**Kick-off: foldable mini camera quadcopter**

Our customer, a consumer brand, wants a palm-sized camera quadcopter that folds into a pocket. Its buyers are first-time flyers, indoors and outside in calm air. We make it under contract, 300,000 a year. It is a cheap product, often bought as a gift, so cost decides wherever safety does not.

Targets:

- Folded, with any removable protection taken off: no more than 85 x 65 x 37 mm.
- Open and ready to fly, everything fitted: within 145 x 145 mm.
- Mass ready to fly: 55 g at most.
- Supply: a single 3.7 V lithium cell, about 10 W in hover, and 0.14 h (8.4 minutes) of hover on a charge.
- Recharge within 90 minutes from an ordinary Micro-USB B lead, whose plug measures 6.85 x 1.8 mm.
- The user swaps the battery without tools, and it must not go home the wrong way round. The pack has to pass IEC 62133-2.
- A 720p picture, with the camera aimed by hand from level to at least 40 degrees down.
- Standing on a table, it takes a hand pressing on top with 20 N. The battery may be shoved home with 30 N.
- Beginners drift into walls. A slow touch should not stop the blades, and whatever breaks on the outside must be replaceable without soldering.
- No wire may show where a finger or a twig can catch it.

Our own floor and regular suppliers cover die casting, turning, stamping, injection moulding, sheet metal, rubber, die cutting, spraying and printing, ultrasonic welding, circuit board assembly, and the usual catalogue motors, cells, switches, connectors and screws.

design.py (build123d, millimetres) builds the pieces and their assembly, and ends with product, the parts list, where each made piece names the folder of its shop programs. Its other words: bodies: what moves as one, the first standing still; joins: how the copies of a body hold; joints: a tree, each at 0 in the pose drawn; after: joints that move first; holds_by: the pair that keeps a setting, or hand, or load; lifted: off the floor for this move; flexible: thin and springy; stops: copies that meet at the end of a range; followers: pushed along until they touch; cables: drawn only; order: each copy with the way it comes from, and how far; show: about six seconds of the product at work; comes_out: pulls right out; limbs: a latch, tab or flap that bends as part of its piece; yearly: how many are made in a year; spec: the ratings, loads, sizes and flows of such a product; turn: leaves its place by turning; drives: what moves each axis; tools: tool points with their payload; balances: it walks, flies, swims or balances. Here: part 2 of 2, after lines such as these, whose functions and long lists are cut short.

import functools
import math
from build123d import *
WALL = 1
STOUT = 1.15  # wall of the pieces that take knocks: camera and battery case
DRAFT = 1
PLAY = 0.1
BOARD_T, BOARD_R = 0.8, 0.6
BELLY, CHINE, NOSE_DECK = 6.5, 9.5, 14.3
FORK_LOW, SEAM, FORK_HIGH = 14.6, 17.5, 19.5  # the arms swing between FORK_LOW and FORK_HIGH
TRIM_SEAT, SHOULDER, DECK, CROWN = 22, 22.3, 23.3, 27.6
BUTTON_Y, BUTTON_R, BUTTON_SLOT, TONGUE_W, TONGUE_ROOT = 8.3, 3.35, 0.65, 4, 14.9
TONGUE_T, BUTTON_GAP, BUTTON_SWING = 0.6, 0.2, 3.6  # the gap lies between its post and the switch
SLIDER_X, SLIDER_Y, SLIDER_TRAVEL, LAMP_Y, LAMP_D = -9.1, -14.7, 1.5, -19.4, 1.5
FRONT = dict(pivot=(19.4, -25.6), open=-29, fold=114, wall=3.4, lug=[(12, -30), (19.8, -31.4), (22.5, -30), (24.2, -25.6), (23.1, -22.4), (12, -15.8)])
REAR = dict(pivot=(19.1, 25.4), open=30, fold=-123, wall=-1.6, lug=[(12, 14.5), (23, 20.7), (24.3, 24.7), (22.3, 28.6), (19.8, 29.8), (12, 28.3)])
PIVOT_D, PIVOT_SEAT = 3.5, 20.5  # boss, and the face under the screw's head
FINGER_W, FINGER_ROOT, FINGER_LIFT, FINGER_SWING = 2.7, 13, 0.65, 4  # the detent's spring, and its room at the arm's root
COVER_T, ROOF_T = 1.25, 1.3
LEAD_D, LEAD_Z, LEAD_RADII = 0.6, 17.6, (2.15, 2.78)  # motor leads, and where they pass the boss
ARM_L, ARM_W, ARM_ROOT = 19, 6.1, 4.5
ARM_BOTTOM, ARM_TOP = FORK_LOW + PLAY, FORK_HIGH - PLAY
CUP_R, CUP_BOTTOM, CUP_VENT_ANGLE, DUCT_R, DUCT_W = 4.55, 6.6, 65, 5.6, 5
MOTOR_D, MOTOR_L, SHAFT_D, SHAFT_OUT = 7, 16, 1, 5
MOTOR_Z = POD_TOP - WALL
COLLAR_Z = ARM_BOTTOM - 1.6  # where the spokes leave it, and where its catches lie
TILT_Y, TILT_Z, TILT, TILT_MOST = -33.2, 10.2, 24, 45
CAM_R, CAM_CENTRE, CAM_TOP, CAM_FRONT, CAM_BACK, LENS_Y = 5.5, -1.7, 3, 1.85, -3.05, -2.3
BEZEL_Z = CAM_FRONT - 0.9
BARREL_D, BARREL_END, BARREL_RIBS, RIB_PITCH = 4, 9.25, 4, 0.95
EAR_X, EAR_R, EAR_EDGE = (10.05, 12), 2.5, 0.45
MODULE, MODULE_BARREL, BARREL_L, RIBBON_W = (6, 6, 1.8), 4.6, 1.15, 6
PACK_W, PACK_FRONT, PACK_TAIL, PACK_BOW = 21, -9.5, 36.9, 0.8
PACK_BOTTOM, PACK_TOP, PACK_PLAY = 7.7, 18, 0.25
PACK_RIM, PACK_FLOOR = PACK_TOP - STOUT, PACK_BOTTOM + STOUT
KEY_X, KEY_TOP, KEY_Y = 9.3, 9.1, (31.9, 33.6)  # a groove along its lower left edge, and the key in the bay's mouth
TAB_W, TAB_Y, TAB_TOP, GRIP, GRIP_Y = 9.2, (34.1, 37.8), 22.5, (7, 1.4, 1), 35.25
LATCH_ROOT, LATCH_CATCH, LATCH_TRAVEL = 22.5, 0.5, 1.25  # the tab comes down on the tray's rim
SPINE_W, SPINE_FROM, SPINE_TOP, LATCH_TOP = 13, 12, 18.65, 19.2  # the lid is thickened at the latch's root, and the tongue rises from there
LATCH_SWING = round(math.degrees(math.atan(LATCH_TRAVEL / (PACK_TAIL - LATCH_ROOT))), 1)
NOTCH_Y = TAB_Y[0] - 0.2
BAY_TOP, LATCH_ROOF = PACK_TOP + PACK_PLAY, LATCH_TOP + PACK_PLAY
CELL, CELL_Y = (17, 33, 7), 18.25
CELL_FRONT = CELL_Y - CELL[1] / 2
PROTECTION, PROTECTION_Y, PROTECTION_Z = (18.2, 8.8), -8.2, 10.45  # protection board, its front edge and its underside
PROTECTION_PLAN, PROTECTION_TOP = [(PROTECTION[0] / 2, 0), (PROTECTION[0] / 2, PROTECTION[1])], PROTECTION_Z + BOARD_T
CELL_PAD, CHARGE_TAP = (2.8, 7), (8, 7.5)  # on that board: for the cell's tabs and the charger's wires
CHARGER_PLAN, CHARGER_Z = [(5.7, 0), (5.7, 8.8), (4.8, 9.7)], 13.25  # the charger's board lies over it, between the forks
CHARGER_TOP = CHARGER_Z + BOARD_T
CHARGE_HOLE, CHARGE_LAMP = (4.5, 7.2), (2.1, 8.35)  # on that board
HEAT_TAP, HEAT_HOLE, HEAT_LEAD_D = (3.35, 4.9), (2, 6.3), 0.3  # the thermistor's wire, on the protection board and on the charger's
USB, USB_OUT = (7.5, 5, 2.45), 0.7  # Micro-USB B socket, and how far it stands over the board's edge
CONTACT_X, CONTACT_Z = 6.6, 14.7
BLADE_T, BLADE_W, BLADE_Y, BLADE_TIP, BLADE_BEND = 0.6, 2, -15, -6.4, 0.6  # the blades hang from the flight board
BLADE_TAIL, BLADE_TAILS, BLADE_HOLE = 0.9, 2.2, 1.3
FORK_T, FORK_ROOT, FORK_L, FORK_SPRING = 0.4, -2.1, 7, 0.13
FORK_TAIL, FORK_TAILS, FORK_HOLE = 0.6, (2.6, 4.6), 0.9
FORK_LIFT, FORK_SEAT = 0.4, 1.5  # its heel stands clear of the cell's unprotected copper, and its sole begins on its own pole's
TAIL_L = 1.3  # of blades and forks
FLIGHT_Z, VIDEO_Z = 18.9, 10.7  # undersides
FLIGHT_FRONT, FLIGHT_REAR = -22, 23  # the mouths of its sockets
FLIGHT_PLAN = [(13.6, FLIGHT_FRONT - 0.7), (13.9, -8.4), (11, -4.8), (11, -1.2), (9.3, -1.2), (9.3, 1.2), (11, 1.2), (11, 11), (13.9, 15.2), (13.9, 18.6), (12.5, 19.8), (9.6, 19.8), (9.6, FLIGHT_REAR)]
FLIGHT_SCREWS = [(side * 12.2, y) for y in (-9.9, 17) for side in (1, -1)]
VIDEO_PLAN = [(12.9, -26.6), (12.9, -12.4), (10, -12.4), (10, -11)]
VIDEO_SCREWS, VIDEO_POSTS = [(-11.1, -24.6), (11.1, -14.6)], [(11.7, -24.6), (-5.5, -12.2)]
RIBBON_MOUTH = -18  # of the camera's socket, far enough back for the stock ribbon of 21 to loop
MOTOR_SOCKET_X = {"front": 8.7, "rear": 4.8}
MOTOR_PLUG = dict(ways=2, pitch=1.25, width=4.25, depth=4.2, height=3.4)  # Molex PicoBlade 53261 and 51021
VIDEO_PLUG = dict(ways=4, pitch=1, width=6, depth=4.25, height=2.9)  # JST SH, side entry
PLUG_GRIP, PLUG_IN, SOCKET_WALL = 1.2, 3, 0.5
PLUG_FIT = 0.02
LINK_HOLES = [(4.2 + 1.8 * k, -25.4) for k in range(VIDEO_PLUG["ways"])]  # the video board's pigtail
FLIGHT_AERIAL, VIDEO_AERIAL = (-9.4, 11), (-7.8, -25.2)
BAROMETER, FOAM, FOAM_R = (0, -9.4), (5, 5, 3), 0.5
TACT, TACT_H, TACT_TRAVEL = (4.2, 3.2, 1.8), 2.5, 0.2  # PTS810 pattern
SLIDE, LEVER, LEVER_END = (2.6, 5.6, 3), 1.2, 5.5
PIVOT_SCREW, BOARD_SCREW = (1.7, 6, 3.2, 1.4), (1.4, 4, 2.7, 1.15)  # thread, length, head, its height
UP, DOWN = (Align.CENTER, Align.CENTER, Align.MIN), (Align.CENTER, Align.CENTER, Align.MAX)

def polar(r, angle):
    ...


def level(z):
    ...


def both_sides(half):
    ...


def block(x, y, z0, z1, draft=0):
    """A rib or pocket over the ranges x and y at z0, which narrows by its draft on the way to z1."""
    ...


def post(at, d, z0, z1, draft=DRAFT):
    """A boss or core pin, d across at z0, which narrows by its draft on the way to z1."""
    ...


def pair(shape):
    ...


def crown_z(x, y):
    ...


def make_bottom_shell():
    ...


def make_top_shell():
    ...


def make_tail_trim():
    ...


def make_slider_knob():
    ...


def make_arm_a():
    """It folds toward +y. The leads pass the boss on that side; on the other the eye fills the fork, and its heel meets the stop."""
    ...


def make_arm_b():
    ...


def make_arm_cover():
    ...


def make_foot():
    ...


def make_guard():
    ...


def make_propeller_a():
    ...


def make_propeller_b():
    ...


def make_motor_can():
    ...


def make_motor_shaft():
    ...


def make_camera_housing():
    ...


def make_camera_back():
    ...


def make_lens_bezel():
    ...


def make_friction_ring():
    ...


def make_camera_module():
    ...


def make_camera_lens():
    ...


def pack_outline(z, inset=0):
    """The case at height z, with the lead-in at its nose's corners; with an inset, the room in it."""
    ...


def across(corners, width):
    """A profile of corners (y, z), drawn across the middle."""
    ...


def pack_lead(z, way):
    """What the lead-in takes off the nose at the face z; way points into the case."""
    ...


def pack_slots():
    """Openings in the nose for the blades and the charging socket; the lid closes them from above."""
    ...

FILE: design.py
def make_battery_tray():
    rear = PROTECTION_Y + PROTECTION[1] + PLAY
    with BuildPart() as tray:
        loft([pack_outline(PACK_BOTTOM), pack_outline(PACK_RIM)])
        chamfer([e for e in tray.edges().group_by(Axis.Z)[0] if e.length > 30], 0.5)
        add(pack_lead(PACK_BOTTOM, 1), mode=Mode.SUBTRACT)
        with BuildPart() as grip:  # for the finger under the tail
            with BuildSketch(level(PACK_BOTTOM)):
                with Locations((0, GRIP_Y + GRIP[1] / 2)):
                    RectangleRounded(*GRIP[:2], 0.6)
            extrude(amount=-GRIP[2])
            fillet(grip.edges().group_by(Axis.Z)[0], 0.3)
        with BuildPart(mode=Mode.SUBTRACT):
            loft([pack_outline(PACK_FLOOR, STOUT), pack_outline(PACK_RIM, STOUT)])
            with BuildSketch(Plane.XZ):  # the wall goes round the key's groove, inside the cell's round edge
                Polygon((KEY_X - 1.3, PACK_FLOOR), (KEY_X + 0.2, PACK_FLOOR), (KEY_X + 0.2, PACK_FLOOR + 2), align=None)
            extrude(amount=PACK_TAIL, both=True, mode=Mode.SUBTRACT)
        add(pair(block((PROTECTION[0] / 2 - 0.6, PACK_W / 2 - 0.8), (PROTECTION_Y + 1, rear), PACK_FLOOR, PROTECTION_Z)))  # ledges for the protection board
        add(block((KEY_X, PACK_W), (PACK_FRONT - 1, KEY_Y[1] + 0.4), PACK_BOTTOM, KEY_TOP), mode=Mode.SUBTRACT)
        add(pack_slots(), mode=Mode.SUBTRACT)
        add(block((1 - KEY_X, KEY_X - 1), (rear, rear + WALL), PACK_FLOOR, PROTECTION_TOP))  # its rear stop, under the cell's tabs
        add(block((-1, 1), (rear, rear + WALL), PROTECTION_TOP, CHARGER_Z))  # carries the charger's board
        with BuildPart():  # these shield the cell from the forks, and seat the charger's corners against the plug's push
            add(pair(block((CONTACT_X - 2.1, CONTACT_X + 1.7), (rear, rear + WALL), PROTECTION_TOP, PACK_FLOOR + CELL[2], DRAFT / 2)))
            with BuildSketch(Plane((0, PROTECTION_Y + PLAY, CHARGER_Z))):
                Polygon(*both_sides([*CHARGER_PLAN, (CHARGER_PLAN[-1][0], CHARGER_PLAN[-1][1] + WALL)]), align=None)
            extrude(amount=PACK_RIM - CHARGER_Z, mode=Mode.SUBTRACT)
    return tray.part


def make_battery_lid():
    catch, sole = NOTCH_Y - WALL - PLAY, PACK_RIM + LATCH_TRAVEL
    with BuildPart() as lid:
        extrude(pack_outline(PACK_RIM), STOUT)
        add(pack_lead(PACK_TOP, -1), mode=Mode.SUBTRACT)
        add(across([(SPINE_FROM - 2, PACK_TOP), (LATCH_ROOT + 4, PACK_TOP), (LATCH_ROOT + 4, SPINE_TOP), (SPINE_FROM, SPINE_TOP)], SPINE_W))
        with BuildSketch(level(PACK_RIM)):  # two slots free the latch
            with Locations(*[(s * (TAB_W + 1) / 2, LATCH_ROOT + 10) for s in (1, -1)]):
                SlotOverall(20, 1, rotation=90)
            with Locations((0, LATCH_ROOT + 0.5)):
                Rectangle(TAB_W + 1, 20, align=(Align.CENTER, Align.MIN))
        extrude(amount=SPINE_TOP - PACK_RIM, mode=Mode.SUBTRACT)
        # The tongue rises by its own travel, so that it never sinks into the room that the cell swells into
        add(across([(LATCH_ROOT + 0.5, PACK_RIM), (TAB_Y[0] + 0.9, sole), (TAB_Y[1], sole), (TAB_Y[1], LATCH_TOP), (TAB_Y[0], LATCH_TOP), (LATCH_ROOT + 0.5, SPINE_TOP)], TAB_W))
        with BuildPart() as tab:
            add(block((-TAB_W / 2, TAB_W / 2), TAB_Y, LATCH_TOP, TAB_TOP, DRAFT))
            fillet(tab.edges().group_by(Axis.Z)[-1], 0.35)
        with BuildSketch(level(TAB_TOP)):
            with Locations(*[(s * 3.1, TAB_Y[0] + 1.6) for s in (1, -1)]):
                SlotOverall(2.6, 0.6, rotation=90)
        extrude(amount=-0.25, mode=Mode.SUBTRACT)
        add(block((STOUT - TAB_W / 2, TAB_W / 2 - STOUT), (TAB_Y[0] + STOUT, TAB_Y[1] - STOUT), sole, TAB_TOP - 1.4, DRAFT), mode=Mode.SUBTRACT)
        top = LATCH_ROOF + LATCH_CATCH  # the barb, with a lead-in of 25 degrees
        add(across([(catch - 0.4 - (top - SPINE_TOP) / math.tan(math.radians(25)), SPINE_TOP), (catch, SPINE_TOP), (catch, top), (catch - 0.4, top)], TAB_W - 2))
        inner = PACK_W / 2 - STOUT - 0.05
        add(pair(block((inner - 1, inner), (2, 34), PACK_RIM, PACK_RIM - 0.6)))  # locate it for welding
        add(pair(block((inner - 1.2, inner - 0.05), (PROTECTION_Y + 2, PROTECTION_Y + 6), PACK_RIM, PROTECTION_TOP + 0.05, DRAFT / 2)))  # hold the protection board down
        add(block((-USB[0] / 2, USB[0] / 2), (PACK_FRONT, PACK_FRONT + STOUT), PACK_RIM, CHARGER_TOP + USB[2] + PLAY))  # these two hold the charger down
        add(post((0, CELL_FRONT - 0.65), 1.1, PACK_RIM, CHARGER_TOP + 0.05))
        add(post((CHARGE_LAMP[0], PROTECTION_Y + CHARGE_LAMP[1]), 1.2, PACK_RIM, PACK_TOP, 0), mode=Mode.SUBTRACT)  # the charging lamp shows here
    return lid.part


def make_cell():
    with BuildPart() as cell:
        Box(*CELL, align=UP)
        fillet(cell.edges().filter_by(Axis.Y), 1.8)
        fillet(cell.faces().sort_by(Axis.Y)[-1].edges(), 0.8)
    return cell.part


def rounded_outline(corners):
    """A flat outline from corners (x, y, radius)."""
    with BuildSketch() as flat:
        Polygon(*[corner[:2] for corner in corners], align=None)
        for x, y, r in (corner for corner in corners if corner[2]):
            fillet(flat.vertices().sort_by_distance((x, y, 0))[0], r)
    return flat.sketch


def blade_drop():
    """From the flight board's underside to where the blade's bend begins."""
    return FLIGHT_Z - CONTACT_Z - BLADE_T / 2 - BLADE_BEND


def blade_head():
    """The right half of the shoulder that lies under the board at y = 0, with its tail; corners are (x, y, radius)."""
    inner, outer = (BLADE_TAILS - BLADE_TAIL) / 2, (BLADE_TAILS + BLADE_TAIL) / 2
    return [(inner, 0, 0.1), (inner, -TAIL_L, 0.3), (outer, -TAIL_L, 0.3), (outer, 0, 0.1), (outer + 0.5, 0, 0.2), (outer + 0.5, 1.2, 0.3), (BLADE_W / 2, 1.2, 0.3)]


def make_contact_blade():
    """The leg runs along y from the board, and the blade along z; both spring enough to find the fork."""
    drop, outer, half = blade_drop(), BLADE_BEND + BLADE_T, blade_head()
    with BuildPart() as blade:
        with BuildSketch():
            add(rounded_outline([*half, (BLADE_W / 2, drop, 0), (-BLADE_W / 2, drop, 0), *[(-x, y, r) for x, y, r in reversed(half)]]))
        extrude(amount=BLADE_T)
        with BuildSketch(Plane.YZ):
            with Locations((drop, outer)):
                Circle(outer)
                Circle(BLADE_BEND, mode=Mode.SUBTRACT)
                Rectangle(outer, outer, align=(Align.MIN, Align.MAX), mode=Mode.INTERSECT)
            with Locations((drop + BLADE_BEND, outer)):
                Rectangle(BLADE_T, BLADE_TIP - BLADE_Y - outer, align=Align.MIN)
        extrude(amount=BLADE_W / 2, both=True)
        fillet(blade.edges().filter_by(Axis.Y).group_by(Axis.Z)[-1], 0.5)
    return blade.part


def fork_outline():
    """Two prongs from x = 0 that pinch the blade at y = 0, and a foot with two tails that stands on the protection board."""
    lip, inner, outer, back, sole = BLADE_T / 2 - FORK_SPRING, 0.6, 1.3, -1.2, PROTECTION_TOP - CONTACT_Z
    prong = [(0, inner, 0.3), (FORK_L - 1.5, inner, 0.3), (FORK_L - 0.85, lip, 0.2), (FORK_L - 0.6, lip, 0.2), (FORK_L, 0.75, 0.12), (FORK_L, 1.1, 0.12)]
    tails = [corner for x in FORK_TAILS for corner in ((x - FORK_TAIL / 2, sole, 0.05), (x - FORK_TAIL / 2, sole - TAIL_L, 0.2), (x + FORK_TAIL / 2, sole - TAIL_L, 0.2), (x + FORK_TAIL / 2, sole, 0.05))]
    toe = FORK_TAILS[-1] + 0.9
    heel = [(back, sole + FORK_LIFT, 0.2), (FORK_SEAT - FORK_LIFT, sole + FORK_LIFT, 0.3), (FORK_SEAT, sole, 0.3)]
    return [*heel, *tails, (toe, sole, 0.2), (toe, sole + 1.3, 0.3), (0, sole + 1.3, 0.3), (0, -outer, 0.3),
            *[(x, -y, r) for x, y, r in reversed(prong)], *prong, (back, outer + 0.04, 0.4)]


def make_contact_fork():
    with BuildPart() as fork:
        extrude(rounded_outline(fork_outline()), FORK_T, dir=(0, 0, 1))
    return fork.part


def make_charging_socket():
    """Micro-USB B socket; its mouth lies at y = 0, and takes the standard's plug of 6.85 x 1.8."""
    def section(w, h):
        return [(x, USB[2] / 2 + z) for x, z in both_sides([(w / 2 - 0.75, -h / 2), (w / 2, 0.75 - h / 2), (w / 2, h / 2)])]

    with BuildPart() as socket:
        with BuildSketch(Plane.XZ):
            Polygon(*section(USB[0], USB[2]), align=None)
        extrude(amount=-USB[1])
        with BuildSketch(Plane.XZ):
            Polygon(*section(6.9, 1.85), align=None)
        extrude(amount=-3.5, mode=Mode.SUBTRACT)
        add(block((-2.5, 2.5), (0.8, 3.5), 1.25, 1.85))  # its tongue
    return socket.part


# ---------------------------------------------------------------- boards and what stands on them

def board(half, holes):
    with BuildPart() as bare:
        with BuildSketch() as outline:
            Polygon(*both_sides(half), align=None)
            fillet(outline.vertices(), BOARD_R)
            for d, places in holes:
                with Locations(*places):
                    Circle(d / 2, mode=Mode.SUBTRACT)
        extrude(amount=BOARD_T)
    return bare.part


def blade_holes():
    return [(s * CONTACT_X + t * BLADE_TAILS / 2, BLADE_Y + BLADE_T / 2) for s in (1, -1) for t in (1, -1)]


def make_flight_board():
    return board(FLIGHT_PLAN, [(BOARD_SCREW[0] + 0.2, FLIGHT_SCREWS), (BLADE_HOLE, blade_holes())])


def make_video_board():
    return board(VIDEO_PLAN, [(BOARD_SCREW[0] + 0.2, VIDEO_SCREWS)])


def fork_holes():
    return [(s * CONTACT_X, FORK_ROOT - x - PROTECTION_Y) for s in (1, -1) for x in FORK_TAILS]


def make_protection_board():
    return board(PROTECTION_PLAN, [(FORK_HOLE, fork_holes())])


def make_charger_board():
    return board(CHARGER_PLAN, [])


def make_tactile_switch():
    with BuildPart() as switch:
        Box(*TACT, align=UP)
        with Locations((0, 0, TACT[2])):
            Cylinder(1.15, 0.9, align=DOWN, mode=Mode.SUBTRACT)
    return switch.part


def make_tactile_plunger():
    with BuildPart() as plunger:
        with Locations((0, 0, TACT_H)):
            Cylinder(1.1, TACT_H - TACT[2] + 0.9 - TACT_TRAVEL, align=DOWN)
        chamfer(plunger.edges().group_by(Axis.Z)[-1], 0.15)
    return plunger.part


def make_slide_switch():
    with BuildPart() as switch:
        Box(*SLIDE, align=DOWN)
        with Locations((0, 0, -SLIDE[2])):
            Box(LEVER + 0.1, LEVER + SLIDER_TRAVEL, 1.5, align=UP, mode=Mode.SUBTRACT)
    return switch.part


def make_slide_lever():
    with BuildPart() as lever:
        with Locations((0, 0, 1.45 - SLIDE[2])):
            Box(LEVER, LEVER, VIDEO_Z - SLIDE[2] + 1.45 - LEVER_END, align=DOWN)
        chamfer(lever.edges().group_by(Axis.Z)[0], 0.15)
    return lever.part


def make_barometer_foam():
    with BuildPart() as foam:
        with BuildSketch():
            RectangleRounded(*FOAM[:2], FOAM_R)
        extrude(amount=FOAM[2])
    return foam.part


def plug_nose(width, height):
    """What enters a socket, with the two ribs that let it in one way up only."""
    half = width / 2 - SOCKET_WALL
    return [block((-half, half), (0, PLUG_IN), SOCKET_WALL + 0.4, height - SOCKET_WALL), *pair(block((half - 0.4, half), (0, PLUG_IN), SOCKET_WALL, SOCKET_WALL + 0.4))]


def wire_socket(width, depth, height, **_):
    """A side-entry socket that stands on z = 0, with its mouth at y = 0."""
    with BuildPart() as socket:
        add(block((-width / 2, width / 2), (0, depth), 0, height))
        add(plug_nose(width, height), mode=Mode.SUBTRACT)
    return socket.part


def wire_plug(width, height, **_):
    with BuildPart() as plug:
        add(block((-width / 2, width / 2), (-PLUG_GRIP, 0), 0.2, height - 0.2))
        add(plug_nose(width + PLUG_FIT, height))
        chamfer(plug.edges().filter_by(Axis.Z).group_by(Axis.Y)[-1].filter_by(lambda e: e.length > 1), 0.3)
    return plug.part


def make_motor_socket():
    return wire_socket(**MOTOR_PLUG)


def make_motor_plug():
    return wire_plug(**MOTOR_PLUG)


def make_video_socket():
    return wire_socket(**VIDEO_PLUG)


def make_video_plug():
    return wire_plug(**VIDEO_PLUG)


def tapping_screw(d, length, head, high):
    with BuildPart() as screw:
        with BuildSketch(Plane.XZ):
            with BuildLine():
                Polyline((0, high), (0, -length), (0.15, -length), (d / 2, 0.8 * d - length), (d / 2, 0), (head / 2, 0), (head / 2, high * 0.55))
                TangentArc((0, high), (head / 2, high * 0.55), tangent=(1, 0))
            make_face()
        revolve(axis=Axis.Z)
        with BuildSketch(level(high)):  # cross recess
            Rectangle(head * 0.62, head * 0.18)
            Rectangle(head * 0.18, head * 0.62)
        extrude(amount=-high * 0.65, taper=8, mode=Mode.SUBTRACT)
    return screw.part


def make_pivot_screw():
    return tapping_screw(*PIVOT_SCREW)


def make_board_screw():
    return tapping_screw(*BOARD_SCREW)


# ---------------------------------------------------------------- places

# name, its lug, side, propeller, direction of the blades as drawn
CORNERS = [("front left", FRONT, 1, "A", 44), ("front right", FRONT, -1, "B", -47), ("rear left", REAR, 1, "B", -48), ("rear right", REAR, -1, "A", 48)]
ARMS = [Location((side * c["pivot"][0], c["pivot"][1], 0), (0, 0, 90 + side * (c["open"] - 90))) for _, c, side, _, _ in CORNERS]
PODS = [arm * Pos(ARM_L, 0, 0) for arm in ARMS]
PROPS = [Location(pod.position, (0, 0, corner[4])) for pod, corner in zip(PODS, CORNERS)]
CAMERA = Location((0, TILT_Y, TILT_Z), (90 + TILT, 0, 0))
FLIGHT_TOP = FLIGHT_Z + BOARD_T
MOTOR_PORTS = [Location((side * MOTOR_SOCKET_X[end], y, FLIGHT_TOP), (0, 0, turn)) for end, y, turn in (("front", FLIGHT_FRONT, 0), ("rear", FLIGHT_REAR, 180)) for side in (1, -1)]
VIDEO_PORT = Location((0, FLIGHT_FRONT, FLIGHT_TOP))
SLIDE_AT = (SLIDER_X, SLIDER_Y - SLIDER_TRAVEL / 2, VIDEO_Z)

if __name__ == "__main__":
    arm_a, arm_b, cover, foot, guard = make_arm_a(), make_arm_b(), make_arm_cover(), make_foot(), make_guard()
    can, shaft, o_ring = make_motor_can(), make_motor_shaft(), make_friction_ring()
    prop_a, prop_b, pivot_screw, board_screw = make_propeller_a(), make_propeller_b(), make_pivot_screw(), make_board_screw()
    blade, fork, socket, plug = make_contact_blade(), make_contact_fork(), make_motor_socket(), make_motor_plug()
    assembly = Compound(children=[
        Location() * make_bottom_shell(),  # Bottom shell-1
        Location() * make_top_shell(),  # Top shell-1
        Location() * make_tail_trim(),  # Tail trim-1
        *[place * Pos(0, 0, PIVOT_SEAT) * Rot(0, 0, -place.orientation.Z) * pivot_screw for place in ARMS],  # Pivot screw
        *[place * arm_a for place in (ARMS[0], ARMS[3])],  # Arm A
        *[place * arm_b for place in (ARMS[1], ARMS[2])],  # Arm B
        *[place * cover for place in ARMS],  # Arm cover
        *[place * foot for place in PODS],  # Foot
        *[place * guard for place in PODS],  # Guard
        *[place * Pos(0, 0, MOTOR_Z) * can for place in PODS],  # Motor can
        *[place * Pos(0, 0, MOTOR_Z) * shaft for place in PODS],  # Motor shaft
        *[place * prop_a for place in (PROPS[0], PROPS[3])],  # Propeller A
        *[place * prop_b for place in (PROPS[1], PROPS[2])],  # Propeller B
        CAMERA * make_camera_housing(),  # Camera housing-1
        *[Location((s * (BARREL_END + EAR_X[0]) / 2, TILT_Y, TILT_Z), (0, 90, 0)) * o_ring for s in (1, -1)],  # Friction ring
        CAMERA * make_camera_back(),  # Camera back-1
        CAMERA * Pos(0, LENS_Y, BEZEL_Z) * make_lens_bezel(),  # Lens bezel-1
        CAMERA * Pos(0, LENS_Y, CAM_BACK + WALL) * make_camera_module(),  # Camera module-1
        CAMERA * Pos(0, LENS_Y, CAM_BACK + WALL + MODULE[2] + BARREL_L) * make_camera_lens(),  # Camera lens-1
        Pos(0, 0, VIDEO_Z) * make_video_board(),  # Video board-1
        Pos(*SLIDE_AT) * make_slide_switch(),  # Slide switch-1
        Pos(SLIDER_X, SLIDER_Y, VIDEO_Z) * make_slide_lever(),  # Slide lever-1
        Pos(SLIDER_X, SLIDER_Y, BELLY - PLAY) * make_slider_knob(),  # Slider knob-1
        Pos(0, 0, FLIGHT_Z) * make_flight_board(),  # Flight board-1
        Pos(0, BUTTON_Y, FLIGHT_TOP) * make_tactile_switch(),  # Tactile switch-1
        Pos(0, BUTTON_Y, FLIGHT_TOP) * make_tactile_plunger(),  # Tactile plunger-1
        Pos(*BAROMETER, FLIGHT_TOP) * make_barometer_foam(),  # Barometer foam-1
        *[place * socket for place in MOTOR_PORTS],  # Motor socket
        *[place * plug for place in MOTOR_PORTS],  # Motor plug
        VIDEO_PORT * make_video_socket(),  # Video socket-1
        VIDEO_PORT * make_video_plug(),  # Video plug-1
        *[Pos(x, y, FLIGHT_TOP) * board_screw for x, y in FLIGHT_SCREWS],  # Board screw
        *[Pos(x, y, VIDEO_Z + BOARD_T) * board_screw for x, y in VIDEO_SCREWS],  # Board screw
        *[Location((s * CONTACT_X, BLADE_Y, FLIGHT_Z), (-90, 0, 0)) * blade for s in (1, -1)],  # Contact blade
        Location() * make_battery_tray(),  # Battery tray-1
        Location() * make_battery_lid(),  # Battery lid-1
        Pos(0, CELL_Y, PACK_FLOOR) * make_cell(),  # Cell-1
        Pos(0, PROTECTION_Y, PROTECTION_Z) * make_protection_board(),  # Protection board-1
        Pos(0, PROTECTION_Y, CHARGER_Z) * make_charger_board(),  # Charger board-1
        Pos(0, PROTECTION_Y - USB_OUT, CHARGER_TOP) * make_charging_socket(),  # Charging socket-1

        *[Plane((s * CONTACT_X + FORK_T / 2, FORK_ROOT, CONTACT_Z), (0, -1, 0), (-1, 0, 0)).location * fork for s in (1, -1)],  # Contact fork
    ])


def spot(place, x=0, y=0, z=0):
    return [round(v, 3) for v in (place * Pos(x, y, z)).position]


def way(place, x, y, z):
    return [round(v, 3) for v in ((place * Pos(x, y, z)).position - place.position).normalized()]


def wire(d, finish, *runs):
    """A cable; each run is a body, the frame that its points are given in, and the points with their directions."""
    return {"d": d, "finish": finish, "through": [[body, spot(place, *p), way(place, *t)] for body, place, points in runs for p, t in points]}


def motor_lead(k, n):
    """Lead n of motor k: under the can, up the duct, along the arm, round the boss and in to the flight board.
    It is longest with the arm open; folding feeds 5 mm of it into the loop inside the body."""
    name, corner, side, hand, _ = CORNERS[k]
    inward = math.copysign(1, corner["fold"])  # toward the waist
    r, s = LEAD_RADII[n], inward * side
    v, duct, low, bend = s * (n - 0.5) * 0.8, ARM_L - DUCT_R + WALL + 0.7, MOTOR_Z - MOTOR_L + 0.3, 2.1

    def arc(x, z, angles, turn):
        return [((x + polar(bend, a)[0], v, z + polar(bend, a)[1]), (polar(turn, a + 90)[0], 0, polar(turn, a + 90)[1])) for a in angles]

    in_arm = [*arc(duct + bend, low, (0, -45, -90, -135, -180), -1), *arc(duct - bend, LEAD_Z - bend, (0, 45, 90), 1),
              ((5.3, v, LEAD_Z), (-1, 0, 0)), ((3, s * (0.6 + 0.8 * n), LEAD_Z), (-1, s * 0.9, 0))]
    pole = 1 - n if inward > 0 else n  # 0 is plus, the socket's inner pin
    x0, y0 = corner["pivot"]
    x, y, z = MOTOR_SOCKET_X[name.split()[0]] + (pole - 0.5) * MOTOR_PLUG["pitch"], MOTOR_PORTS[k].position.Y - inward * PLUG_GRIP, FLIGHT_TOP + MOTOR_PLUG["height"] / 2
    gap = y0 + inward * r
    inside = [((x0, gap, LEAD_Z), (-1, 0, 0)), ((13.8, gap, LEAD_Z), (-1, 0, 0))]
    if inward > 0:  # a loop of slack in the nose
        inside += [((x + 2.6, -26.3, 17.7), (-0.25, -1, 0.05)), ((x + 0.9, -29.2 - 0.3 * n, 19.6), (-0.5, 0, 1)), ((x, -26.6, z), (0, 1, 0))]
    else:  # a loop of slack over the battery
        inside += [((11.4 - 0.5 * n, 24.6 - 0.6 * n, 19.2 + 0.1 * n), (-0.55, 0.7, 0.6)), ((7.3, 28.7 - 0.9 * n, 20.9), (-1, 0, 0.2))]
    inside = [((side * p[0], *p[1:]), (side * t[0], *t[1:])) for p, t in [*inside, ((x, y, z), (0, inward, 0))]]
    colour = {"A": ("red", "blue"), "B": ("white", "black")}[hand][pole]
    return wire(LEAD_D, colour + " plastic", (name + " arm", ARMS[k], in_arm), ("body", Location(), inside))


def video_lead(n, colour):
    """Wire n of the video board's pigtail: up beside the ribbon, and through a loop in the nose into its plug."""
    (x0, y0), x, z = LINK_HOLES[n], (n - 1.5) * VIDEO_PLUG["pitch"], FLIGHT_TOP + VIDEO_PLUG["height"] / 2
    return in_body(LEAD_D, colour + " plastic", ((x0, y0, VIDEO_Z + BOARD_T), (0, 0, 1)), ((4 + 1.1 * n, -27, 16.8), (-0.55, -0.6, 0.7)),
                   ((x + 1.8, -30, 19.8), (-0.8, 0, 1)), ((x, -26.5, z), (0, 1, -0.05)), ((x, FLIGHT_FRONT - PLUG_GRIP, z), (0, 1, 0)))


def charge_lead(side, colour):
    """From the protection board, in an arch behind the fork, down onto the charger's board."""
    (x0, y0), (x1, y1) = CHARGE_TAP, CHARGE_HOLE
    return in_body(LEAD_D, colour + " plastic", ((side * x0, PROTECTION_Y + y0, PROTECTION_TOP), (0, 0, 1)), ((side * (x0 + x1) / 2, PROTECTION_Y + y0 + 0.5, PACK_RIM - 0.7), (-side, 0, 0)),
                   ((side * x1, PROTECTION_Y + y1, CHARGER_TOP), (0, 0, -1)), body="battery")


def heat_lead():
    """From the thermistor on the protection board, through a flat loop between the two boards, up into the charger's."""
    (x0, y0), (x1, y1) = [(x, PROTECTION_Y + y) for x, y in (HEAT_TAP, HEAT_HOLE)]
    r = (CHARGER_Z - PROTECTION_TOP) / 2
    z = PROTECTION_TOP + r
    return in_body(HEAT_LEAD_D, "yellow plastic", ((x0, y0, PROTECTION_TOP), (0, 0, 1)), ((x0, y0 - r, z), (0, -1, 0)), ((x0 - 2 * r, y0 - 3 * r, z), (-1, 0, 0)),
                   ((x0 - 4 * r, y0 - r, z), (0, 1, 0)), ((x1 - r, y1, z), (1, 0, 0)), ((x1, y1, CHARGER_Z), (0, 0, 1)), body="battery")


def in_body(d, finish, *points, body="body"):
    return wire(d, finish, (body, Location(), points))


MOTOR = "coreless motor 7 x 16, shaft 1, 3.7 V, 46000 rpm, 1.1 A"
TACTILE, SLIDER = "tactile switch 4.2 x 3.2 x 2.5, surface mount, 1.6 N", "slide switch SPDT 5.6 x 2.6, surface mount, with detent, 0.1 A"
CAMERA_MODULE = "camera module 2 MP, 720p, 6 x 6, with lens and 24-way ribbon, 21 long"
RED, BLACK = "#c2161d plastic", "#1d1d1f plastic"
NAMES = [corner[0] for corner in CORNERS]
PROPELLERS = ["Propeller A-1", "Propeller B-1", "Propeller B-2", "Propeller A-2"]
BEAMS = [name.replace("Propeller", "Arm") for name in PROPELLERS]
SPIN = [1 if corner[3] == "B" else -1 for corner in CORNERS]
FOLDS = [c["fold"] * side for _, c, side, _, _ in CORNERS]
STOW_ANGLE = 76  # the blades lie so when the arms are folded
ALIGNED = [((side * STOW_ANGLE - angle + 90) % 180 - 90) * spin for (_, _, side, _, angle), spin in zip(CORNERS, SPIN)]
STOWED = [turn - fold * spin for turn, fold, spin in zip(ALIGNED, FOLDS, SPIN)]
GUARD_OFF = [32, 35, 53, 56]
PACK_TRAVEL = 48
FOUR = range(4)
SOCKETS = [*[f"Motor socket-{k + 1}" for k in FOUR], "Video socket-1"]

product = {
    "name": "Foldable mini camera quadcopter",
    "yearly": 300000,
    "balances": True,
    "pieces": {
        "Bottom shell": {"folder": "bottom_shell", "material": "ABS", "finish": RED},
        "Top shell": {"folder": "top_shell", "material": "ABS", "finish": RED},
        "Tail trim": {"folder": "tail_trim", "material": "ABS", "finish": "#c4c6c8 paint"},
        "Slider knob": {"folder": "slider_knob", "material": "ABS", "finish": RED},
        "Arm A": {"folder": "arm_a", "material": "ABS", "finish": BLACK},
        "Arm B": {"folder": "arm_b", "material": "ABS", "finish": BLACK},
        "Arm cover": {"folder": "arm_cover", "material": "ABS", "finish": BLACK},
        "Foot": {"folder": "foot", "material": "TPE", "finish": "#3a3a3a rubber"},
        "Guard": {"folder": "guard", "material": "PP", "finish": BLACK},
        "Propeller A": {"folder": "propeller_a", "material": "PP", "finish": BLACK},
        "Propeller B": {"folder": "propeller_b", "material": "PP", "finish": BLACK},
        "Camera housing": {"folder": "camera_housing", "material": "ABS", "finish": RED},
        "Camera back": {"folder": "camera_back", "material": "ABS", "finish": RED},
        "Lens bezel": {"folder": "lens_bezel", "material": "ABS", "finish": BLACK},
        "Battery tray": {"folder": "battery_tray", "material": "ABS", "finish": BLACK},
        "Battery lid": {"folder": "battery_lid", "material": "ABS", "finish": BLACK},
        "Contact blade": {"folder": "contact_blade", "material": "brass C260", "finish": "gold"},
        "Contact fork": {"folder": "contact_fork", "material": "phosphor bronze", "finish": "gold", "flexible": True},
        "Flight board": {"folder": "flight_board", "material": "FR4", "finish": "green"},
        "Video board": {"folder": "video_board", "material": "FR4", "finish": "green"},
        "Protection board": {"folder": "protection_board", "material": "FR4", "finish": "green"},
        "Charger board": {"folder": "charger_board", "material": "FR4", "finish": "green"},
        "Barometer foam": {"folder": "barometer_foam", "material": "foam", "finish": "dark grey foam"},
        "Motor can": {"bought": MOTOR, "material": "steel, nickel plated", "finish": "nickel", "grams": 2.5},
        "Motor shaft": {"bought": MOTOR, "material": "stainless steel", "finish": "steel", "grams": 0.15},
        "Camera module": {"bought": CAMERA_MODULE, "material": "plastic", "finish": "black plastic", "grams": 0.25},
        "Camera lens": {"bought": CAMERA_MODULE, "material": "glass", "finish": "#6f7468 glass", "grams": 0.02},
        "Cell": {"bought": "lithium polymer pouch cell 701733, 3.7 V, 350 mAh, 25 C, 50 C for 10 s", "material": "foil pouch, lithium polymer", "finish": "silver foil", "grams": 9.5},
        "Tactile switch": {"bought": TACTILE, "material": "pa6", "finish": "steel", "grams": 0.06},
        "Tactile plunger": {"bought": TACTILE, "material": "pom", "finish": "black plastic", "grams": 0.01},
        "Slide switch": {"bought": SLIDER, "material": "pa6", "finish": "black plastic", "grams": 0.1},
        "Slide lever": {"bought": SLIDER, "material": "pa6", "finish": "black plastic", "grams": 0.01},
        "Friction ring": {"bought": "ORING 1.8x1", "material": "silicone", "finish": "#a5161b rubber"},
        "Motor socket": {"bought": "socket Molex PicoBlade 53261-0271, 2-way, 1.25 pitch, 2.5 A", "material": "pa6", "finish": "#efe9da plastic", "grams": 0.09},
        "Motor plug": {"bought": "plug Molex PicoBlade 51021-0200, 2-way, keyed, crimped on the motor's leads", "material": "pa6", "finish": "#efe9da plastic", "grams": 0.03},
        "Video socket": {"bought": "socket JST SM04B-SRSS-TB, 4-way, 1 pitch, 1 A", "material": "pa6", "finish": "#efe9da plastic", "grams": 0.1},
        "Video plug": {"bought": "plug JST SHR-04V-S, 4-way, keyed, with its pigtail", "material": "pa6", "finish": "#efe9da plastic", "grams": 0.04},
        "Charging socket": {"bought": "socket Micro-USB B, surface mount, Molex 47346-0001", "material": "stainless steel", "finish": "nickel", "grams": 0.22},
        "Pivot screw": {"bought": "TAPPING 1.7x6", "finish": "nickel"},
        "Board screw": {"bought": "TAPPING 1.4x4", "finish": "nickel"},
    },
    "bodies": {
        "body": ["Bottom shell-1"],
        **{f"{NAMES[k]} arm": [BEAMS[k], *[f"{piece}-{k + 1}" for piece in ("Arm cover", "Foot", "Motor can")]] for k in FOUR},
        **{f"{NAMES[k]} rotor": [f"Motor shaft-{k + 1}", PROPELLERS[k]] for k in FOUR},
        **{f"{NAMES[k]} guard": [f"Guard-{k + 1}"] for k in FOUR},
        "camera": ["Camera housing-1", "Camera back-1", "Lens bezel-1", "Camera module-1", "Camera lens-1", "Friction ring-1", "Friction ring-2"],
        "battery": ["Battery tray-1", "Battery lid-1", "Cell-1", "Protection board-1", "Charger board-1", "Charging socket-1", "Contact fork-1", "Contact fork-2"],
        "slider": ["Slide lever-1", "Slider knob-1"],
        "plunger": ["Tactile plunger-1"],
    },
    "joins": [
        ["Tail trim-1", "Top shell-1", "glue"],
        *[[f"Motor can-{k + 1}", BEAMS[k], "press"] for k in FOUR],
        *[[f"Arm cover-{k + 1}", BEAMS[k], "snap"] for k in FOUR],
        *[[f"Foot-{k + 1}", f"Arm cover-{k + 1}", "snap"] for k in FOUR],
        *[[socket, "Flight board-1", "solder"] for socket in SOCKETS],
        *[[socket.replace("socket", "plug"), socket, "press"] for socket in SOCKETS],
        *[[f"Contact blade-{k}", "Flight board-1", "solder"] for k in (1, 2)],
        *[[PROPELLERS[k], f"Motor shaft-{k + 1}", "press"] for k in FOUR],
        ["Lens bezel-1", "Camera housing-1", "glue"], ["Camera back-1", "Camera housing-1", "glue"], ["Camera lens-1", "Camera module-1", "glue"],
        ["Slider knob-1", "Slide lever-1", "glue"], ["Slide switch-1", "Video board-1", "solder"],
        ["Tactile switch-1", "Flight board-1", "solder"], ["Barometer foam-1", "Flight board-1", "glue"],
        ["Battery lid-1", "Battery tray-1", "weld"],  # ultrasonic; the ridge that melts into the seam is left out
        ["Cell-1", "Battery tray-1", "glue"],  # double-sided tape under one face
        ["Contact fork-1", "Protection board-1", "solder"], ["Contact fork-2", "Protection board-1", "solder"], ["Charging socket-1", "Charger board-1", "solder"],
    ],
    "joints": [
        *[{"name": f"{NAMES[k]} fold", "type": "hinge", "on": "body", "moves": f"{NAMES[k]} arm", "at": spot(ARMS[k], z=SEAM), "axis": [0, 0, math.copysign(1, FOLDS[k])],
           "range": [0, abs(FOLDS[k])], "holds_by": [f"{NAMES[k]} detent", "Bottom shell-1"], "after": {f"{NAMES[k]} guard": GUARD_OFF[k], f"{NAMES[k]} rotor": STOWED[k]}} for k in FOUR],
        *[{"name": f"{NAMES[k]} rotor", "type": "hinge", "on": f"{NAMES[k]} arm", "moves": f"{NAMES[k]} rotor", "at": spot(PODS[k], z=MOTOR_Z), "axis": [0, 0, SPIN[k]]} for k in FOUR],
        *[{"name": f"{NAMES[k]} guard", "type": "slide", "on": f"{NAMES[k]} arm", "moves": f"{NAMES[k]} guard", "at": spot(PODS[k], z=COLLAR_Z), "axis": [0, 0, -1],
           "range": [0, GUARD_OFF[k]], "comes_out": True, "lifted": True, "holds_by": [f"Guard-{k + 1}", f"Arm cover-{k + 1}"]} for k in FOUR],
        {"name": "camera tilt", "type": "hinge", "on": "body", "moves": "camera", "at": [0, TILT_Y, TILT_Z], "axis": [1, 0, 0], "range": [-TILT, TILT_MOST - TILT],
         "holds_by": ["Friction ring-1", "Bottom shell-1"]},
        {"name": "battery", "type": "slide", "on": "body", "moves": "battery", "at": [0, CELL_Y, CONTACT_Z], "axis": [0, 1, 0], "range": [0, PACK_TRAVEL], "comes_out": True,
         "after": {"latch": LATCH_SWING}, "holds_by": ["latch", "Top shell-1"]},
        {"name": "video switch", "type": "slide", "on": "body", "moves": "slider", "at": [SLIDER_X, SLIDER_Y, BELLY], "axis": [0, -1, 0], "range": [0, SLIDER_TRAVEL],
         "holds_by": ["Slide lever-1", "Slide switch-1"]},
        {"name": "power switch", "type": "slide", "on": "body", "moves": "plunger", "at": [0, BUTTON_Y, FLIGHT_TOP + TACT_H], "axis": [0, 0, -1], "range": [0, TACT_TRAVEL],
         "holds_by": ["Tactile plunger-1", "Tactile switch-1"]},  # it keeps no setting: the switch's dome pushes it back
    ],
    "limbs": [
        {"name": "latch", "of": "Battery lid-1", "box": [[-TAB_W / 2 - 0.1, LATCH_ROOT, PACK_RIM - 0.1], [TAB_W / 2 + 0.1, TAB_Y[1] + 1, TAB_TOP + 1]],
         "at": [0, LATCH_ROOT, (PACK_RIM + SPINE_TOP) / 2], "axis": [-1, 0, 0], "range": [0, LATCH_SWING]},
        # Only pad and tongue bend; the box also takes in some of the fixed canopy round their slot
        {"name": "power button", "of": "Top shell-1", "box": [[-BUTTON_R - 0.05, BUTTON_Y - BUTTON_R - 0.05, TRIM_SEAT], [BUTTON_R + 0.05, TONGUE_ROOT - 0.3, CROWN + 1]],
         "at": [0, TONGUE_ROOT - 0.3, crown_z(0, TONGUE_ROOT) - WALL / 2], "axis": [1, 0, 0], "range": [0, BUTTON_SWING]},
        *[{"name": f"{NAMES[k]} detent", "of": f"Arm cover-{k + 1}", "box": [[0, -ARM_W, FORK_LOW - 1], [FINGER_ROOT, ARM_W, SEAM]],
           "at": spot(ARMS[k], FINGER_ROOT, 0, ARM_BOTTOM + COVER_T / 2), "axis": way(ARMS[k], 0, 1, 0), "range": [0, FINGER_SWING]} for k in FOUR],
    ],
    "followers": [
        {"joint": "power switch", "between": ["Tactile plunger-1", "power button"], "toward": -1},
        *[{"joint": f"{NAMES[k]} detent", "between": [f"{NAMES[k]} detent", "Bottom shell-1"], "toward": -1} for k in FOUR],
    ],
    "stops": [
        *[{"joint": f"{NAMES[k]} fold", "at": end, "between": [BEAMS[k], "Bottom shell-1"]} for k in FOUR for end in (0, abs(FOLDS[k]))],
        {"joint": "latch", "at": LATCH_SWING, "between": ["latch", "Battery tray-1"]},
        {"joint": "camera tilt", "at": -TILT, "between": ["Camera housing-1", "Bottom shell-1"]},
        {"joint": "camera tilt", "at": TILT_MOST - TILT, "between": ["Camera housing-1", "Bottom shell-1"]},
        {"joint": "battery", "at": 0, "between": ["Battery tray-1", "Bottom shell-1"]},
    ],
    "drives": [{"joint": f"{NAMES[k]} rotor", "by": [f"Motor can-{k + 1}", f"Motor shaft-{k + 1}"], "rated": 0.0007, "peak": 0.002, "speed": 38000 * 6} for k in FOUR],
    "tools": [{"on": "Camera lens-1", "at": spot(CAMERA, 0, LENS_Y, CAM_FRONT), "payload_kg": 0}],
    # Rails: VBAT, 3.7 V, 4.8 A at full throttle and 10.8 A at the motors' peak, from the cell (8.75 A, 17.5 A for 10 s) through the protection board
    #   (cuts off at about 12 A) and its forks to the blades on the flight board.
    #   +3V0, 40 mA, from its regulator, for controller, radio, inertial sensor and barometer, which all stand on that board.
    #   VIDEO, 0.4 A, from VBAT through the load switch Q5. From it +3V15, 0.4 A, by a step-down converter that the belly slider enables, and +2V8 and +1V2 for the image sensor.
    #   The pack has 0.08 ohm and sags 0.4 V at full throttle; the controller eases the throttle at 3.15 V and lands, so that the video rail stays over 3 V.
    #   Charging: 5 V at the pack's Micro-USB socket, 0.3 A through the charger's board and two wires to the protection board; a third wire reads the thermistor there, at the cell's tab.
    # Motors, 1.1 A each and 2.6 A at their peak: Q1 to Q4 (CSD17313Q2, 5 A) on the flight board, by two 0.6 mm leads through each arm and a keyed plug.
    #   Each switch has a shunt: the controller holds a motor to its peak current, and stops all four if one stays there for 0.2 s.
    # Video board: a pigtail of four wires to its plug on the flight board (VIDEO, ground, serial pair). Camera: its ribbon to the video board's socket.
    # Stop: the power button SW1 toggles U6, which switches +3V0 and VIDEO off without the controller; the gates of Q1 to Q4 are then pulled down.
    #   The handset stops the motors through the controller, and pulling the battery cuts everything.
    "cables": [
        *[motor_lead(k, n) for k in FOUR for n in (0, 1)],
        *[video_lead(n, colour) for n, colour in enumerate(("yellow", "white", "black", "red"))],
        # The ribbon is flat, 6 wide, and 12.5 over the last 5 before its socket; it is given by its thickness
        wire(0.3, "#c77a1c plastic", ("camera", CAMERA, [((0, LENS_Y + MODULE[1] / 2, CAM_BACK + WALL + 0.3), (0, 0.7, -1)), ((0, CAM_TOP - STOUT - 0.45, CAM_BACK), (0, 0.3, -1))]),
             ("body", Location(), [((0, -27.2, 16), (0, 1, 0)), ((0, -23.8, 14.1), (0, 1, -0.9)), ((0, RIBBON_MOUTH - 2.5, VIDEO_Z + BOARD_T + 1), (0, 1, 0)), ((0, RIBBON_MOUTH, VIDEO_Z + BOARD_T + 1), (0, 1, 0))])),
        in_body(LEAD_D, "grey plastic", ((*FLIGHT_AERIAL, FLIGHT_TOP), (0.5, -1, 0.8)), ((-7, 7, 22.6), (0.1, -1, 0.4)), ((-7, -4, 24.5), (0, -1, 0)), ((-7, -17, 24.5), (0, -1, 0))),
        in_body(LEAD_D, "grey plastic", ((*VIDEO_AERIAL, VIDEO_Z + BOARD_T), (0, 0, 1)), ((-7, -28, 16.5), (0.2, -1, 0.9)), ((-4.5, -33.6, 19), (1, -0.3, 0.1)), ((8, -33.6, 19), (1, 0, 0))),
        # The cell's own tabs, 3 wide, are given by their thickness
        *[in_body(0.2, "nickel", ((s * CELL_PAD[0], CELL_FRONT, PACK_FLOOR + CELL[2] / 2), (0, -1, 0)), ((s * CELL_PAD[0], PROTECTION_Y + CELL_PAD[1], PROTECTION_TOP + 0.1), (0, -1, 0)), body="battery")
          for s in (1, -1)],
        *[charge_lead(s, colour) for s, colour in ((1, "red"), (-1, "black"))],
        heat_lead(),
    ],
    # The cell's tabs, the charger's wires, the pigtail and the aerials are soldered on the bench. The ribbon is plugged in before the flight board covers it; the leads come with their plugs.
    "order": [
        *[{"group": f"arm {k + 1}", "steps": [
            {"put": [BEAMS[k]]},
            {"put": [f"Motor can-{k + 1}", f"Motor shaft-{k + 1}"], "from": [0, 0, -1], "travel": 18},
            {"put": [f"Arm cover-{k + 1}"], "from": [0, 0, -1], "travel": 18},
            {"put": [f"Foot-{k + 1}"], "from": [0, 0, -1], "travel": 5}]} for k in FOUR],
        {"group": "camera", "steps": [
            {"put": ["Camera housing-1"]},
            {"put": ["Lens bezel-1"], "from": way(CAMERA, 0, 0, 1), "travel": 4},
            {"put": ["Camera module-1", "Camera lens-1"], "from": way(CAMERA, 0, 0, -1), "travel": 8},
            {"put": ["Camera back-1"], "from": way(CAMERA, 0, 0, -1), "travel": 4},
            *[{"put": [f"Friction ring-{k}"], "from": [s, 0, 0], "travel": 4} for k, s in ((1, 1), (2, -1))]]},
        {"group": "video", "steps": [
            {"put": ["Video board-1"]},
            {"put": ["Slide switch-1", "Slide lever-1"], "from": [0, 0, -1], "travel": 5}]},
        {"group": "flight", "steps": [
            {"put": ["Flight board-1"]},
            {"put": ["Tactile switch-1", "Tactile plunger-1"], "from": [0, 0, 1], "travel": 5},
            {"put": SOCKETS, "from": [0, 0, 1], "travel": 5},
            {"put": ["Contact blade-1", "Contact blade-2"], "from": [0, 0, -1], "travel": 4},
            {"put": ["Barometer foam-1"], "from": [0, 0, 1], "travel": 5}]},
        {"group": "top", "steps": [
            {"put": ["Top shell-1"]},
            {"put": ["Tail trim-1"], "from": [0, 0, 1], "travel": 8}]},
        {"group": "protection", "steps": [
            {"put": ["Protection board-1"]},
            {"put": ["Contact fork-1", "Contact fork-2"], "from": [0, 0, 1], "travel": 4}]},
        {"group": "charger", "steps": [
            {"put": ["Charger board-1"]},
            {"put": ["Charging socket-1"], "from": [0, 0, 1], "travel": 4}]},
        {"group": "battery", "steps": [
            {"put": ["Battery tray-1"]},
            {"put": ["@protection", "Cell-1"], "from": [0, 0, 1], "travel": 12},
            {"put": ["@charger"], "from": [0, 0, 1], "travel": 6},
            {"put": ["Battery lid-1"], "from": [0, 0, 1], "travel": 8}]},
        {"put": ["Bottom shell-1"]},
        {"put": ["@video"], "from": [0, 0, 1], "travel": 18},
        {"put": ["Board screw-5", "Board screw-6"], "from": [0, 0, 1], "travel": 15},
        {"put": ["Slider knob-1"], "from": [0, 0, -1], "travel": 4},
        {"put": ["@camera"], "turn": {"at": [0, TILT_Y, TILT_Z], "axis": [1, 0, 0], "angle": -TILT}, "from": [0, 0, 1], "travel": 20},
        {"put": ["@flight"], "from": [0, 0, 1], "travel": 8},
        {"put": [f"Board screw-{k + 1}" for k in FOUR], "from": [0, 0, 1], "travel": 8},
        *[{"put": [f"@arm {k + 1}"], "from": [0, 0, 1], "travel": 22} for k in FOUR],
        {"put": ["Motor plug-1", "Motor plug-2", "Video plug-1"], "from": [0, -1, 0], "travel": 5},
        {"put": ["Motor plug-3", "Motor plug-4"], "from": [0, 1, 0], "travel": 5},
        {"put": ["@top"], "from": [0, 0, 1], "travel": 24},
        {"put": [f"Pivot screw-{k + 1}" for k in FOUR], "from": [0, 0, 1], "travel": 15},
        {"put": PROPELLERS, "from": [0, 0, 1], "travel": 8},
        {"put": [f"Guard-{k + 1}" for k in FOUR], "from": [0, 0, -1], "travel": 32},
        {"put": ["@battery"], "from": [0, 1, 0], "travel": PACK_TRAVEL + 2},
    ],
    "show": [
        {"move": {"power button": BUTTON_SWING, "camera tilt": -TILT}, "seconds": 0.5},
        {"move": {"power button": 0, "camera tilt": TILT_MOST - TILT} | {f"{NAMES[k]} rotor": ALIGNED[k] + 1440 for k in FOUR}, "seconds": 2.5, "steady": True},
        {"move": {"camera tilt": 0} | {f"{NAMES[k]} guard": GUARD_OFF[k] for k in FOUR}, "seconds": 0.7},
        {"move": {f"{NAMES[k]} fold": abs(FOLDS[k]) for k in FOUR} | {f"{NAMES[k]} rotor": STOWED[k] + 1440 for k in FOUR}, "seconds": 1.3},
        {"move": {f"{name} fold": 0 for name in NAMES} | {f"{NAMES[k]} rotor": ALIGNED[k] + 1440 for k in FOUR}, "seconds": 1.1},
        {"move": {f"{name} guard": 0 for name in NAMES}, "seconds": 0.6},
    ],
    "spec": {"grams": 46, "size": [131, 128, 33], "volts": 3.7, "watts": 10, "run_hours": 0.14,
             "loads": [{"on": "Foot-3", "newtons": 5, "way": [0, 0, 1]},  # a hand of 20 N on the canopy, shared by four feet
                       {"on": "Battery tray-1", "newtons": 30, "way": [0, -1, 0]}]},
}
